**An elevated bed for large dogs**

Owners of medium and large dogs want a bed that keeps the dog off cold, hot or wet floors, with air passing beneath. Cushions soak up water and get chewed. We want a raised bed with a taut cloth deck that can live in a kitchen or on a patio and be hosed clean. Old dogs must be able to step onto it. Chewers must find no cloth edge to start on. Owners will drag it about with the dog still aboard.

It ships flat, on 1200 x 800 mm pallets, and the owner finishes it at home with one supplied tool. No product standard applies, but fasteners should be stock sizes.

We make pet, garden and camping furniture. We cut, sew, weld, bend, drill and assemble, and buy in castings, mouldings, extrusions, sheet parts, turned parts, timber, coatings and fasteners.

| Need | Target or limit |
|---|---|
| Volume | 20,000 a year |
| Clear lying area | at least 900 x 550 mm |
| Floor space | at most 1200 x 800 mm |
| Overall height | at most 170 mm |
| Dog | 80 kg anywhere on the deck; nothing breaks or tips |
| Air gap under the cloth with that dog, lying or sitting | at least 50 mm |
| Dragging | 125 N sideways at the foot of one leg |
| Mass | at most 4.5 kg |
| Packed height | at most 60 mm |
| Cloth edges exposed on top | none |
| Weather and hosing | no rust |
| Factory cost | at most €30 |

## Design

## What an 80 kg dog does to a cloth deck

**1. The cloth pulls inward harder than the dog pushes down.** The load is 785 N. I estimate a sag of 63 to 77 mm with the dog lying over 800 x 500 mm, and 80 to 98 mm when it sits on 400 x 300 mm. Both depend on the cloth's stiffness and need a test.

For sizing, I let the two long sides take everything, at 70 mm of sag. Each carries 392 N down. The inward pull is 392 x (326 - 125) / 70, about 1,130 N, spread over 800 mm. The frame is therefore mainly a sideways beam.

**2. Four corner legs, nothing in the middle.** A crossbar would stiffen the frame, but the dog would sink onto it. Legs on a 1038 x 678 mm rectangle stand outside the 1013 x 653 mm deck, so weight on the cloth cannot tip the bed. The footprint is 1070 x 710 mm.

**3. The deck stands 150 mm up, and the bed 165 mm overall.** At the larger estimated sags, that leaves 150 - 77 = 73 mm under a lying dog and 150 - 98 = 52 mm under a sitting one. Legs 15 mm shorter would take about 10 % off the drag lever, but leave the sitting dog only 37 mm, 13 mm too little.

## Holding cloth where teeth cannot reach

**4. The hem's bead goes inside the rail.** A sleeve pulled over a round tube is simpler, but puts the cloth outside the frame, where it is chewed. Instead, each hem holds a 5 mm PVC rod, and the raw edge is folded in under the deck. With 0.8 mm cloth round it, the bead is 6.6 mm thick. It lies in an 8 mm channel behind a 3 mm slot, so it is 2.2 times as thick as its way out. The slot's lips are rounded 0.6 mm to spare the yarn.

**5. One aluminium extrusion makes all four rails.** Steel tube of 25 x 25 x 1.5 mm weighs 1.1 kg/m, or 3.7 kg for 3.3 m of rail, and still needs something to hold the cloth. With legs and deck it would break the mass limit. A 6061-T6 box, 25 mm square with 2.2 mm walls, includes the channel and weighs 2.2 kg in all.

The long rail's sideways moment is 565 N x (503 - 200) mm = 171 N m. On a section modulus of about 1,340 mm³ that is 128 MPa. Downward bending adds about 42 MPa. For a lying dog, the sum of 170 MPa is under my limit of 180, against a yield of about 240. At 63 mm of sag, though, it is about 183, just over. Walls of 1.5 mm would give over 220 MPa.

**6. The cloth is sewn short and stretched once, at the factory.** Each sleeve is sewn 3 mm short of its place. Screw adjusters could retighten a tired deck, but they add parts at every corner and work for the owner. I leave them out to save cost.

## Closing a corner on a stretched deck

**7. The corner splits into a base and a cap.** A one-piece corner with two spigots would have to slide along two rails at right angles at once, which it cannot do when the deck already holds them at size. Two halves close vertically. The base's seats open upward, and the cap comes down over the rails. Each rail end lies 27 mm deep.

**8. The rail screws squeeze the rails, not the plastic.** The rims stay 0.6 mm apart. Hollow 8.8 mm pegs from both halves enter 10 mm holes in the rails and stop them from drawing out. The 0.6 mm of room all round lets a rail's end turn as the rail bows, without levering the pegs.

**9. Each rail end has its own screw.** The drag load makes 125 N x 146.5 mm = 18.3 N m at the seam, which tries to prise the corner open. A 4.2 x 25 screw, 35 mm out from the corner screw, ties the halves near each arm's tip. It also holds the deck together in its box, without legs.

**10. Glass-filled nylon, PA6-GF30.** Cast aluminium corners would be stiffer, but need trimming, machining and a coating 160,000 times a year. At €30 a bed I choose mouldings. The corner's two arms are alike, so one cap and one base serve all four places.

## Legs that an owner can fit

**11. The legs come off.** Fixed legs would make the box 165 mm high. The deck alone is 37 mm, or about 41 mm with the legs lying under the cloth.

**12. The leg is an extruded 25 mm tube with its own screw port.** Three spokes hold a 12 mm hub, tapped M6, which saves a separate insert. At the socket's mouth the drag load gives 125 x 125.5 = 15.7 N m, about 20 MPa.

**13. The socket guides the leg home.** It is 18 mm deep, and 0.3 mm wider than the leg at its roof. Only four crush ribs grip. Three pointed keys enter the leg's cells and stop it turning with its screw. The M6 x 35 screw cannot reach a leg that is still standing on the keys' tips, so the leg cannot be clamped there. Once home, the leg has 16 mm of screw in it.

## Making 20,000 a year

- **Rails, 6061-T6:** extruded, sawn to 1006 and 646 mm, drilled, countersunk and anodised. The die wants even walls and rounded corners.
- **Legs, 6063-T6:** extruded, sawn to 143.5 mm, countersunk, tapped, tumbled and anodised.
- **Caps and bases:** injection moulded. Seats, sockets and pegs all lie along the mould's pull, with draft on the deep faces and no undercuts.
- **Deck, PVC-coated polyester:** cut on a steel-rule die, hemmed and lockstitched in three rows. It is not laser cut, since PVC gives off corrosive gas.
- **Rods:** sawn from one size of round PVC.
- **Feet:** moulded in TPE, with hollow lugs that can squash.
- **Bought, in stainless steel:** four ISO 10642 M6 x 35 screws with a locking patch, and eight 4.2 x 25 tapping screws. The owner's tool is a 4 mm hex key.

## Order of assembly

1. Slide the rods into the sleeves, then the rails over the sleeves.
2. Spread all four rails to size in a fixture that holds them upright.
3. Push the bases up, put the caps on and drive the eight rail screws to 1.2 N m. Only then release the fixture.
4. Press the feet into the legs. Box the deck, legs, screws and key.
5. The owner pushes each leg in, with a slight twist if it stops at the mouth, and tightens its screw to about 2 N m.

## Check against the brief

| Target | Verdict |
|---|---|
| Volume | Moulding and extrusion suit 20,000 a year; the time each bed takes in sewing and in the fixture is still to be worked out |
| Lying area | Met: 1013 x 653 mm between rails, less the small corner gussets |
| Floor space | Met: 1070 x 710 mm |
| Height | Met: 165 mm |
| 80 kg | Tipping met. Strength to be tested: 170 to 183 MPa for a lying dog by the sum above. The same sum gives about 205 to 240 for a sitting dog, up to the yield, but it leaves out the short sides' share and the way the cloth spreads the pull. Allowing for these, I estimate about 150 at worst. A frame calculation must confirm that, also for a dog close to one long side, whose rail then carries more than half. Above 180, the rails need thicker walls |
| Air gap of 50 mm | To be tested. Lying: an estimated 73 to 87 mm. Sitting: an estimated 52 to 70 mm, so only 2 mm to spare at the larger sag, before the cloth creeps. If that fails, the legs can grow by 5 mm at most; beyond that the cloth must be stiffer |
| Drag | To be tested; the leg itself sees about 20 MPa. The nylon socket and the rail screws still need a sum |
| Mass | Met: rails 2.2 kg, legs 0.37, cloth about 0.6, the rest under 0.5; under 3.7 kg in all |
| Packed height | Met: about 41 mm |
| Cloth edges on top | Met: none. The sewn hem can still be reached from underneath; whether chewers may find it there is an open question to the buyer |
| Rust | Met: aluminium, plastics and stainless steel. Small pockets beside the leg sockets can hold some water |
| Cost | Not costed; quotes must be set against the €30 before release. One rail section, one cap, one base and the tapped leg serve it |

Before release the cloth's sag, the rails' strength and the drag load must be tested on the 143.5 mm legs.

Other trade-offs:
- A stretched panel cannot be retightened, and a new one needs the fixture.
- The deck's tension bows the long rails in by up to an estimated 3 mm, so the cloth is slacker across the middle.
- If a corner screw works loose, its leg can tilt by up to about half a degree.
- The cap's boss and pegs are thick for its 3 mm top and may leave faint sink marks.

design.py (build123d, millimetres) builds the pieces and their assembly, and ends with product, the parts list, where each made piece names the folder of its shop programs. Its other words: bodies: what moves as one, the first standing still; joins: how the copies of a body hold; order: each copy with the way it comes from, and how far; carries: the load of its use; yearly: how many are made in a year; spec: the ratings, loads, sizes and flows of such a product.

FILE: design.py
"""Elevated dog cot: a mesh deck held in four slotted aluminium rails, on split corners and tube legs."""
from math import cos, radians, sin, sqrt, tan

from build123d import *

LENGTH, WIDTH, HEIGHT = 1070, 710, 165

# Corners: z = 0 at the seam, the origin on the screw, the arms along +x and +y
CORNER_W, ARM, CORNER_R, INNER_R = 32, 59, 14, 1
CAP_H, BASE_H, CAP_EDGE_R, END_R = 16, 21, 4, 0.8
SEAM_GAP = 0.6  # the rims stay this far apart, so that the rail screws squeeze the rails between the halves
GUSSET_T, GUSSET_R, COVE_R = 2.5, 1, 1.5
DRAFT, BORE_DRAFT, PIN_DRAFT, LEAD_IN = 1, 0.75, 0.5, 0.8
WALL, FLOOR, SOCKET_WALL = 3, 2.4, 2.2
RIB, RIB_AT, POCKET_R, ROOT_R = 1.7, 1, 0.8, 0.6
SEAT_W, SEAT_R = 26, 1.5  # leaves a rail's end room to turn as the rail bows
SEAT_OFFSET = 0.3  # outward: the deck pulls each rail against the inner wall
GUSSET_END = 19  # from a rail's middle to the edge of the base's gusset, at the arm's tip
STOP, BOSS_D = 16, 14  # from the screw to the rail ends; the screw's boss
LEG_PLAY = 0.3  # the socket is a slow taper, this much wider than the leg at its roof
CRUSH_RIBS, CRUSH_R, LEG_GRIP = 4, 2, 0.1  # only its crush ribs are tight on the leg, so that the screw can draw it home
KEY_L, KEY_T, KEY_SPAN = 17.5, 2.2, 90  # curved keys enter the leg's cells, so that it cannot turn with its screw
KEY_POINT, KEY_TIP_R = 70, 0.5  # degrees between the flanks of a key's point, which steer the leg's spokes

# Corner screw: ISO 10642 M6x35, tightened to 2 N m; it reaches the leg only once that is past the keys' tips, and draws it in
SCREW_D, HEAD_D, KEY_AF = 6, 13.44, 4
SCREW_L, SCREW_HOLE_D, KEY_DEPTH = 35, 6.6, 3

# Rail screws: 4.2x25, tightened to 1.2 N m; one goes up through each rail end and ties base and cap together at the tip
TIE_D, TIE_L, TIE_HEAD_D, TIE_HEAD_H, TIE_POINT = 4.2, 25, 8, 3.4, 3.4
TIE_AT, TIE_OUT = 35, 5  # along the arm, and outward of the rail's middle, clear of its channel
TIE_HOLE_D, PILOT_D = 4.6, 3.6
PEG_D, BASE_PEG_H, CAP_PEG_H = 8.8, 3, 16  # hollow pegs round the screw
PEG_HOLE_D, PEG_MOUTH = 10, 10.8  # wide enough for a rail's end to turn in its seat without levering the pegs

# Rails
RAIL, RAIL_R, SLOT_W, LIP_R = 25, 2, 3, 0.6
RAIL_WALL, WEB_R = 2.2, 0.8
CHANNEL_D, CHANNEL_IN = 8, 5.8  # its centre lies this far behind the inner face

# Deck
CLOTH, HEM_W = 0.8, 17.5
TURN_IN = 6  # the raw edge is folded into the hem, under the last row of stitches
PLY_GAP, NECK_R, NECK_ANGLE = 0.1, 1, 45
STRETCH = 3  # each sleeve is sewn this far short of its drawn place, and a spreading fixture pulls it there
PRELOAD = 0.4  # under that pull each bead beds this far into its lips
STITCH_ROWS, STITCH_W = (3, 6, 14), 0.4  # from the rail's inner face
HEM_START, HEM_ROOM = 34, 2.2  # from the screw to the end of a sleeve; the gap for it between the halves
ROD_D, ROD_END_PLAY = 5, 0.4  # the corners shut each rod in

# Legs: an extruded tube; inside it a screw port stands on three spokes
LEG_D, FOOT_T, FOOT_R = 25, 2.5, 0.5
LEG_WALL, SPOKES, SPOKE_T, HUB_D, CELL_R = 1.5, 3, 1.8, 12, 1.8
PORT_D, THREAD_L, THREAD_MOUTH = 5, 24, 6.6  # tapped M6 at the top
LUG_L, LUG_WALL, LUG_GAP, DRAIN_D = 12, 1.6, 4.5, 3
LUG_GRIP = 0.3  # a side: the foot's lugs are squeezed between the leg's wall and hub

HALF = CORNER_W / 2
REACH = ARM - HALF
SPAN_X, SPAN_Y = LENGTH - CORNER_W, WIDTH - CORNER_W
SEAM_Z = HEIGHT - CAP_H
RAIL_TOP = CAP_H - WALL
SEAT_DEPTH = RAIL - RAIL_TOP
HEM_T = 2 * CLOTH + PLY_GAP
HEM_FLAT = HEM_W + TURN_IN - STRETCH  # sewing the sleeve short frees the rest of the turn-in
SLOT_Z = HEM_T / 2
LEG_BORE = LEG_D - 2 * LEG_WALL
LEG_L = SEAM_Z - WALL - FOOT_T
TIES = [(TIE_AT, -TIE_OUT), (-TIE_OUT, TIE_AT)]

# The bead, a rod in its sleeve, bears on the rounded lips of the slot
NECK = radians(NECK_ANGLE)
LIP_Z = SLOT_W / 2 + LIP_R
LIP_IN = CHANNEL_IN - sqrt((CHANNEL_D / 2 + LIP_R) ** 2 - LIP_Z**2)
ROD_IN = LIP_IN + sqrt((ROD_D / 2 + CLOTH + LIP_R) ** 2 - LIP_Z**2) - PRELOAD
FLANK = (ROD_D / 2 * cos(NECK) - PLY_GAP / 2 - (NECK_R + CLOTH) * (1 - cos(NECK))) / sin(NECK)
NECK_IN = ROD_IN - (ROD_D / 2 + NECK_R + CLOTH) * sin(NECK) - FLANK * cos(NECK)


def rail_section():
    """A closed box with a keyhole channel in its inner face (+x); y = 0 is the seam."""
    channel = (RAIL / 2 - CHANNEL_IN, SLOT_Z)
    with BuildSketch() as hollow:
        with Locations((0, RAIL_TOP - RAIL / 2)):
            Rectangle(RAIL - 2 * RAIL_WALL, RAIL - 2 * RAIL_WALL)
        with Locations(channel):
            Circle(CHANNEL_D / 2 + RAIL_WALL, mode=Mode.SUBTRACT)
        fillet(hollow.vertices(), WEB_R)
    with BuildSketch() as section:
        with Locations((0, RAIL_TOP - RAIL / 2)):
            RectangleRounded(RAIL, RAIL, RAIL_R)
        with Locations(channel):
            Circle(CHANNEL_D / 2, mode=Mode.SUBTRACT)
            Rectangle(RAIL, SLOT_W, align=(Align.MIN, Align.CENTER), mode=Mode.SUBTRACT)
        fillet([v for v in section.vertices() if abs(abs(v.Y - SLOT_Z) - SLOT_W / 2) < 0.01], LIP_R)
        add(hollow.sketch, mode=Mode.SUBTRACT)
    return section.face()


def rail(span):
    with BuildPart() as part:
        with BuildSketch(Plane.YZ):
            add(rail_section())
        extrude(amount=span / 2 - STOP, both=True)
        for wall in (Location((0, -TIE_OUT, RAIL_TOP)), Location((0, -TIE_OUT, -SEAT_DEPTH), (180, 0, 0))):
            with Locations(wall), GridLocations(span - 2 * TIE_AT, 0, 2, 1):  # peg holes
                CounterSinkHole(PEG_HOLE_D / 2, PEG_MOUTH / 2, depth=RAIL / 2, counter_sink_angle=90)
    return part.part


def make_long_rail():
    return rail(SPAN_X)


def make_short_rail():
    return rail(SPAN_Y)


def rod(span):
    with BuildPart() as part:  # fills a sleeve, so that it cannot pass the slot
        with BuildSketch(Plane.YZ):
            Circle(ROD_D / 2)
        extrude(amount=span / 2 - STOP - ROD_END_PLAY, both=True)
    return part.part


def make_long_rod():
    return rod(SPAN_X)


def make_short_rod():
    return rod(SPAN_Y)


def hem_section():
    """From the rail's inner face (x = 0) round the rod and back under the panel, where it is sewn down."""
    ply = (CLOTH + PLY_GAP) / 2
    with BuildSketch() as section:
        with BuildLine():
            run = Line((0, ply), (NECK_IN, ply))
            run = JernArc(run @ 1, run % 1, NECK_R + CLOTH / 2, NECK_ANGLE)
            run = PolarLine(run @ 1, FLANK, NECK_ANGLE)
            run = JernArc(run @ 1, run % 1, (ROD_D + CLOTH) / 2, -180 - 2 * NECK_ANGLE)
            run = PolarLine(run @ 1, FLANK, 180 - NECK_ANGLE)
            run = JernArc(run @ 1, run % 1, NECK_R + CLOTH / 2, NECK_ANGLE)
            Line(run @ 1, (-HEM_FLAT, -ply))  # the raw edge laid flat, not turned in
        trace(line_width=CLOTH)
        with Locations([(-row, 0) for row in STITCH_ROWS]):  # rows of lockstitch close the sleeve
            Rectangle(STITCH_W, HEM_T)
    return section.sketch


def make_mesh():
    with BuildPart() as part:  # drawn stretched; the weave as a plain sheet
        with BuildSketch(Plane.XY.offset(PLY_GAP / 2)) as panel:
            Rectangle(SPAN_X - RAIL, SPAN_Y - RAIL)
            chamfer(panel.vertices(), HEM_START - RAIL / 2)  # cut corners, under the gussets
        extrude(amount=CLOTH)
        for angle, across, along in [(0, SPAN_X, SPAN_Y), (90, SPAN_Y, SPAN_X), (180, SPAN_X, SPAN_Y), (270, SPAN_Y, SPAN_X)]:
            with BuildSketch(Plane.XZ.rotated((0, 0, angle))):
                with Locations(((across - RAIL) / 2, 0)):
                    add(hem_section())
            extrude(amount=along / 2 - HEM_START, both=True)
    return part.part


def elbow(half, reach):
    """The L of a corner's plan, with arms 2 x half wide."""
    with BuildSketch() as plan:
        Polygon((-half, -half), (reach, -half), (reach, half), (half, half), (half, reach), (-half, reach), align=None)
        fillet(plan.vertices().sort_by_distance((-half, -half))[0], CORNER_R - HALF + half)
        fillet(plan.vertices().sort_by_distance((half, half))[0], INNER_R + HALF - half)
    return plan.sketch


def at_level(part, z):
    return [edge for edge in part.edges() if all(abs((edge @ t).Z - z) < 0.01 for t in (0, 0.5, 1))]


def arm_ends(part):
    return [edge for face in part.faces() if max(face.center().X, face.center().Y) > REACH - 0.5 for edge in face.edges()]


def cap_body():
    """The cap's outside, before it is hollowed."""
    with BuildPart() as part:
        with BuildSketch(Plane.XY.offset(SEAM_GAP)):
            add(elbow(HALF, REACH))
        extrude(amount=CAP_H - SEAM_GAP, taper=DRAFT)
        fillet([e for e in part.edges().group_by(Axis.Z)[-1] if e not in arm_ends(part)], CAP_EDGE_R)
        fillet([e for e in arm_ends(part) if e.center().Z > 1], END_R)
        with BuildPart() as gusset:
            with BuildSketch(Plane.XY.offset(SEAM_GAP)):
                back, tip = HALF - 1, REACH - END_R
                Polygon((back, back), (tip, back), (back, tip), align=None)
            extrude(amount=HEM_T + GUSSET_T - SEAM_GAP, taper=DRAFT)
            fillet(gusset.edges().group_by(Axis.Z)[-1].sort_by(SortBy.LENGTH)[-1], GUSSET_R)
        fillet([e for e in at_level(part, HEM_T + GUSSET_T) if min(e.center().X, e.center().Y) < HALF + INNER_R], COVE_R)
        with Locations((0, 0, CAP_H)):
            CounterSinkHole(SCREW_HOLE_D / 2, HEAD_D / 2, depth=WALL + 1, counter_sink_angle=90)
    return part.part


def cap_rib(length):
    """A rib of the cap, which hangs from its ceiling."""
    with BuildPart() as part:
        with BuildSketch(Plane.XY.offset(RAIL_TOP)):
            Rectangle(RIB, length)
        extrude(amount=HEM_ROOM - RAIL_TOP, taper=BORE_DRAFT)
    return part.part


def peg(height, bore_d, bore_draft):
    """Stands on z = 0, enters a rail's hole and takes the rail screw."""
    with BuildPart() as part:
        with BuildSketch(Plane.XZ) as half:
            Polygon((bore_d / 2 - height * tan(radians(bore_draft)), 0), (PEG_D / 2, 0),
                    (PEG_D / 2 - height * tan(radians(BORE_DRAFT)), height), (bore_d / 2, height), align=None)
            chamfer(half.vertices().group_by(Axis.Y)[-1].sort_by(Axis.X)[-1], LEAD_IN)
        revolve(axis=Axis.Z)
    return part.part


def roots(part, z, radius):
    """The circles at which bosses of that radius stand on the level z."""
    return [e for e in at_level(part, z) if e.geom_type == GeomType.CIRCLE and abs(e.radius - radius) < 0.3]


def make_corner_cap():
    with BuildPart() as room:
        with BuildSketch():
            with Locations((-SEAT_OFFSET, -SEAT_OFFSET)):
                add(elbow(SEAT_W / 2, ARM))
        extrude(amount=RAIL_TOP, taper=DRAFT)
        fillet(room.edges().group_by(Axis.Z)[-1], SEAT_R)
    with BuildPart() as part:
        add(cap_body())
        add(room.part, mode=Mode.SUBTRACT)
        Box(ARM, ARM, HEM_ROOM, align=Align.MIN, mode=Mode.SUBTRACT)  # the hems pass under the inner walls
        with PolarLocations(STOP - RIB / 2, 2, angular_range=180):  # stops for rails and rods
            add(cap_rib(CORNER_W - RIB))
        with PolarLocations(0, 2, angular_range=180):  # a star of ribs spreads the screw's pull
            add(cap_rib(CORNER_W - RIB))
        with Locations(Rot(0, 0, 45)):
            add(cap_rib((CORNER_W - 2 * RIB) * sqrt(2)))
        with Locations(Location((RIB, RIB), -45)):
            add(cap_rib((CORNER_W - 4 * RIB) * sqrt(2)))
        with BuildSketch():  # only this boss bears on the base, and the arms bear on the rails
            Circle(BOSS_D / 2)
        extrude(amount=RAIL_TOP, taper=-DRAFT)
        with Locations([Location((x, y, RAIL_TOP), (180, 0, 0)) for x, y in TIES]):
            add(peg(CAP_PEG_H, PILOT_D, PIN_DRAFT))
        fillet(roots(part, RAIL_TOP, BOSS_D / 2) + roots(part, RAIL_TOP, PEG_D / 2), ROOT_R)
        with Locations((0, 0, CAP_H)):
            CounterSinkHole(SCREW_HOLE_D / 2, HEAD_D / 2, counter_sink_angle=90)
        with BuildSketch(Plane.XY.offset(RAIL_TOP - 1)):
            Circle(SCREW_HOLE_D / 2)
        extrude(amount=-RAIL_TOP, taper=-BORE_DRAFT, mode=Mode.SUBTRACT)
    return part.part


def leg_key():
    """A curved key across +x, which hangs from z = 0 and ends in a rounded point."""
    with BuildPart() as part:
        with BuildSketch():
            with BuildLine():
                arc = CenterArc((0, 0), (LEG_BORE + HUB_D) / 4, -KEY_SPAN / 2, KEY_SPAN)
            SlotArc(arc, KEY_T)
        extrude(amount=-KEY_L, taper=DRAFT)
        with BuildSketch(Plane.YZ) as point:
            half = KEY_L * tan(radians(KEY_POINT / 2))
            Polygon((-half, 0), (0, -KEY_L), (half, 0), align=None)
            fillet(point.vertices().sort_by(Axis.Y)[0], KEY_TIP_R)
        extrude(amount=LEG_D / 2, mode=Mode.INTERSECT)
    return part.part


def leg_socket():
    """The room for the leg's top, with the crush ribs and keys standing in it."""
    with BuildPart() as part:
        with BuildSketch(Plane.XY.offset(-WALL)):
            Circle((LEG_D + LEG_PLAY) / 2)
            with PolarLocations((LEG_D - LEG_GRIP) / 2 + CRUSH_R, CRUSH_RIBS):
                Circle(CRUSH_R, mode=Mode.SUBTRACT)
        extrude(amount=WALL - BASE_H, taper=-PIN_DRAFT)
        with Locations((0, 0, -WALL)), PolarLocations(0, SPOKES, start_angle=180 / SPOKES):
            add(leg_key(), mode=Mode.SUBTRACT)
    return part.part


def base_body():
    """The base's outside and underside, before the seats are sunk into it."""
    with BuildPart() as part:
        with BuildSketch():
            add(elbow(HALF, REACH))
        extrude(amount=-BASE_H)
        with BuildSketch():  # a gusset backs the seats' inner walls and the mesh's corner
            Polygon((0, 0), (REACH, 0), (REACH, GUSSET_END), (GUSSET_END, REACH), (0, REACH), align=None)
        extrude(amount=-GUSSET_T)
        draft([f for f in part.faces() if abs(f.normal_at().Z) < 0.5], Plane.XY, -DRAFT)
        fillet([e for e in arm_ends(part) if -BASE_H + 1 < e.center().Z < -GUSSET_T - 1], END_R)
        with BuildSketch(Plane.XY.offset(-BASE_H)) as pockets:  # ribbed underside, which hides the rail screws' heads
            add(elbow(HALF - WALL, REACH - WALL))
            Circle(LEG_D / 2 + WALL, mode=Mode.SUBTRACT)
            with Locations((RIB_AT, RIB_AT)):
                Rectangle(2 * ARM, RIB, mode=Mode.SUBTRACT)
                Rectangle(RIB, 2 * ARM, mode=Mode.SUBTRACT)
            fillet(pockets.vertices().sort_by_distance((HALF, HALF))[2:], POCKET_R)
        extrude(amount=BASE_H - SEAT_DEPTH - FLOOR, taper=DRAFT, mode=Mode.SUBTRACT)
        fillet(at_level(part, -SEAT_DEPTH - FLOOR), ROOT_R)
        add(leg_socket(), mode=Mode.SUBTRACT)
    return part.part


def rail_seat():
    """The room for a rail's end in the arm along x. Its inner wall runs straight up to the cloth, so that the rail cannot roll."""
    lean, outer = SEAT_DEPTH * tan(radians(DRAFT)), -SEAT_W / 2 - SEAT_OFFSET
    with BuildPart() as part:
        with BuildSketch(Plane.YZ.offset(STOP)) as section:
            Polygon((outer, 0), (outer + lean, -SEAT_DEPTH), (RAIL / 2, -SEAT_DEPTH), (RAIL / 2 + lean, 0), align=None)
            fillet(section.vertices().group_by(Axis.Y)[0], SEAT_R)
        extrude(amount=ARM)
        draft(part.faces().sort_by(Axis.X)[0], Plane.XY.offset(-SEAT_DEPTH), -DRAFT)
    return part.part


def make_corner_base():
    seat = rail_seat()
    with BuildPart() as part:
        add(base_body())
        add([seat, seat.mirror(Plane((0, 0, 0), z_dir=(1, -1, 0)))], mode=Mode.SUBTRACT)
        fillet([e for e in at_level(part, 0) if min(e.center().X, e.center().Y) > HALF + 1], GUSSET_R)  # the cloth sags over this edge
        with Locations([(x, y, -SEAT_DEPTH) for x, y in TIES]):
            add(peg(BASE_PEG_H, TIE_HOLE_D, 0))
            Hole(TIE_HOLE_D / 2)
        with BuildSketch() as shoulders:  # cored shoulders round the socket
            Rectangle(2 * (STOP - WALL), 2 * (STOP - WALL))
            Rectangle(STOP, STOP, align=Align.MAX, mode=Mode.SUBTRACT)
            Circle(LEG_D / 2 + SOCKET_WALL, mode=Mode.SUBTRACT)
            fillet(shoulders.vertices(), POCKET_R)
        extrude(amount=-SEAT_DEPTH, taper=BORE_DRAFT, mode=Mode.SUBTRACT)
        fillet([e for e in at_level(part, -SEAT_DEPTH) if max(e.center().X, e.center().Y) < STOP - 1], ROOT_R)
        Hole(SCREW_HOLE_D / 2)
    return part.part


def leg_cells(spoke):
    """The hollows between the leg's wall, hub and spokes."""
    with BuildSketch() as cells:
        Circle(LEG_BORE / 2)
        Circle(HUB_D / 2, mode=Mode.SUBTRACT)
        with PolarLocations(LEG_BORE / 4, SPOKES):
            Rectangle(LEG_BORE / 2 + 1, spoke, mode=Mode.SUBTRACT)
        fillet(cells.vertices(), CELL_R)
    return cells.sketch


def leg_section():
    with BuildSketch() as section:
        Circle(LEG_D / 2)
        Circle(PORT_D / 2, mode=Mode.SUBTRACT)
        add(leg_cells(SPOKE_T), mode=Mode.SUBTRACT)
    return section.face()


def make_leg():
    with BuildPart() as part:
        with BuildSketch():
            add(leg_section())
        extrude(amount=LEG_L)
        with Locations((0, 0, LEG_L)):
            CounterSinkHole(SCREW_D / 2, THREAD_MOUTH / 2, depth=THREAD_L, counter_sink_angle=90)
    return part.part


def make_foot():
    cells = leg_cells(LUG_GAP)
    with BuildPart() as part:  # the pad covers the leg's whole end: wall, spokes and hub
        Cylinder(LEG_D / 2, FOOT_T, align=(Align.CENTER, Align.CENTER, Align.MIN))
        fillet(part.edges().sort_by(Axis.Z)[0], FOOT_R)
        Hole(DRAIN_D / 2)  # drains the screw port
        with BuildSketch(Plane.XY.offset(FOOT_T)):  # a hollow lug for each cell, without undercuts
            offset(cells, LUG_GRIP)
            offset(cells, LUG_GRIP - LUG_WALL, mode=Mode.SUBTRACT)
        extrude(amount=LUG_L)
        chamfer([e for face in part.faces().group_by(Axis.Z)[-1] for e in face.outer_wire().edges()], LEAD_IN)
    return part.part


def make_rail_screw():
    with BuildPart() as part:
        with BuildSketch(Plane.XZ) as half:
            Polygon((0, TIE_HEAD_H), (0, -TIE_L), (TIE_D / 10, -TIE_L), (TIE_D / 2, TIE_POINT - TIE_L), (TIE_D / 2, 0),
                    (TIE_HEAD_D / 2, 0), (TIE_HEAD_D / 2, TIE_HEAD_H), align=None)
            fillet(half.vertices().group_by(Axis.Y)[-1].sort_by(Axis.X)[-1], TIE_HEAD_H / 2)
        revolve(axis=Axis.Z)
        with Locations((0, 0, TIE_HEAD_H)), PolarLocations(0, 2, angular_range=180):  # cross recess
            Box(TIE_D, 1, TIE_D, mode=Mode.SUBTRACT)
    return part.part


def make_corner_screw():
    with BuildPart() as part:
        head = (HEAD_D - SCREW_D) / 2
        with BuildSketch(Plane.XZ):
            Polygon((0, 0), (0, -SCREW_L), (SCREW_D / 2, -SCREW_L), (SCREW_D / 2, -head), (HEAD_D / 2, 0), align=None)
        revolve(axis=Axis.Z)
        with BuildSketch():
            RegularPolygon(KEY_AF / 2, 6, major_radius=False)
        extrude(amount=-KEY_DEPTH, mode=Mode.SUBTRACT)
    return part.part


if __name__ == "__main__":
    corners = [Location((x * SPAN_X / 2, y * SPAN_Y / 2, SEAM_Z), a) for x, y, a in [(-1, -1, 0), (1, -1, 90), (1, 1, 180), (-1, 1, 270)]]
    long_sides = [Rot(0, 0, a) * Pos(0, -SPAN_Y / 2, SEAM_Z) for a in (0, 180)]
    short_sides = [Rot(0, 0, a) * Pos(0, -SPAN_X / 2, SEAM_Z) for a in (90, 270)]
    in_channel = Pos(0, RAIL / 2 - ROD_IN, SLOT_Z)
    long_rail, short_rail, long_rod, short_rod = make_long_rail(), make_short_rail(), make_long_rod(), make_short_rod()
    cap, base, screw = make_corner_cap(), make_corner_base(), make_corner_screw()
    leg, foot, rail_screw = make_leg(), make_foot(), make_rail_screw()
    assembly = Compound(children=[
        Pos(0, 0, SEAM_Z + SLOT_Z) * make_mesh(),  # Mesh-1
        *[side * long_rail for side in long_sides],  # Long rail
        *[side * short_rail for side in short_sides],  # Short rail
        *[side * in_channel * long_rod for side in long_sides],  # Long rod
        *[side * in_channel * short_rod for side in short_sides],  # Short rod
        *[corner * base for corner in corners],  # Corner base
        *[corner * cap for corner in corners],  # Corner cap
        *[corner * Pos(0, 0, CAP_H) * screw for corner in corners],  # Corner screw
        *[corner * Location((x, y, -SEAT_DEPTH - FLOOR), (180, 0, 0)) * rail_screw for corner in corners for x, y in TIES],  # Rail screw
        *[corner * Pos(0, 0, FOOT_T - SEAM_Z) * leg for corner in corners],  # Leg
        *[corner * Pos(0, 0, -SEAM_Z) * foot for corner in corners],  # Foot
    ])

FOUR = (1, 2, 3, 4)
SILVER, BLACK = "#d0d1d6 anodised aluminium", "#26262b plastic"

product = {
    "name": "Elevated dog cot",
    "yearly": 20000,
    "pieces": {
        "Mesh": {"folder": "mesh", "material": "fabric", "finish": "#8e8d94 fabric"},  # PVC-coated polyester weave
        "Long rail": {"folder": "long_rail", "material": "aluminium 6061-T6", "finish": SILVER},
        "Short rail": {"folder": "short_rail", "material": "aluminium 6061-T6", "finish": SILVER},
        "Long rod": {"folder": "long_rod", "material": "PVC", "finish": "white plastic"},
        "Short rod": {"folder": "short_rod", "material": "PVC", "finish": "white plastic"},
        "Corner base": {"folder": "corner_base", "material": "PA6-GF30", "finish": BLACK},
        "Corner cap": {"folder": "corner_cap", "material": "PA6-GF30", "finish": BLACK},
        "Corner screw": {"bought": f"ISO10642 M{SCREW_D}x{SCREW_L}", "material": "stainless steel 304", "finish": "stainless steel"},  # with a nylon locking patch
        "Rail screw": {"bought": f"TAPPING {TIE_D}x{TIE_L}", "material": "stainless steel 304", "finish": "stainless steel"},
        "Leg": {"folder": "leg", "material": "aluminium 6063-T6", "finish": SILVER},
        "Foot": {"folder": "foot", "material": "TPE", "finish": "black rubber"},
    },
    "bodies": {"frame": []},
    "joins": [
        *[[f"Leg-{n}", f"Corner base-{n}", "press"] for n in FOUR],
        *[[f"Foot-{n}", f"Leg-{n}", "press"] for n in FOUR],
    ],
    "order": [
        {"put": ["Mesh-1"]},
        {"put": ["Long rod-1", "Long rod-2"], "from": [1, 0, 0], "travel": LENGTH},
        {"put": ["Short rod-1", "Short rod-2"], "from": [0, 1, 0], "travel": WIDTH},
        {"put": ["Long rail-1", "Long rail-2"], "from": [1, 0, 0], "travel": LENGTH},
        {"put": ["Short rail-1", "Short rail-2"], "from": [0, 1, 0], "travel": WIDTH},
        # A fixture spreads all four rails to size and holds them upright, from here until the rail screws are tight
        {"put": [f"Corner base-{n}" for n in FOUR], "from": [0, 0, -1], "travel": 40},
        {"put": [f"Corner cap-{n}" for n in FOUR], "from": [0, 0, 1], "travel": 30},
        {"put": [f"Rail screw-{n + 1}" for n in range(4 * len(TIES))], "from": [0, 0, -1], "travel": 40},  # the deck is boxed like this, without legs
        *[step for n in FOUR for step in (
            {"group": f"leg {n}", "steps": [
                {"put": [f"Leg-{n}"]},
                {"put": [f"Foot-{n}"], "from": [0, 0, -1], "travel": 20}]},
            {"put": [f"@leg {n}"], "from": [0, 0, -1], "travel": 30})],
        {"put": [f"Corner screw-{n}" for n in FOUR], "from": [0, 0, 1], "travel": 50},
    ],
    "carries": [{"on": ["Mesh-1"], "newtons": 785}],
    "spec": {"size": [LENGTH, WIDTH, HEIGHT], "grams": 3500,
             "loads": [{"on": "Leg-1", "newtons": 125, "way": [1, 0, 0], "at": [-SPAN_X / 2, -SPAN_Y / 2, FOOT_T]}]},  # dragged with the dog on it
}
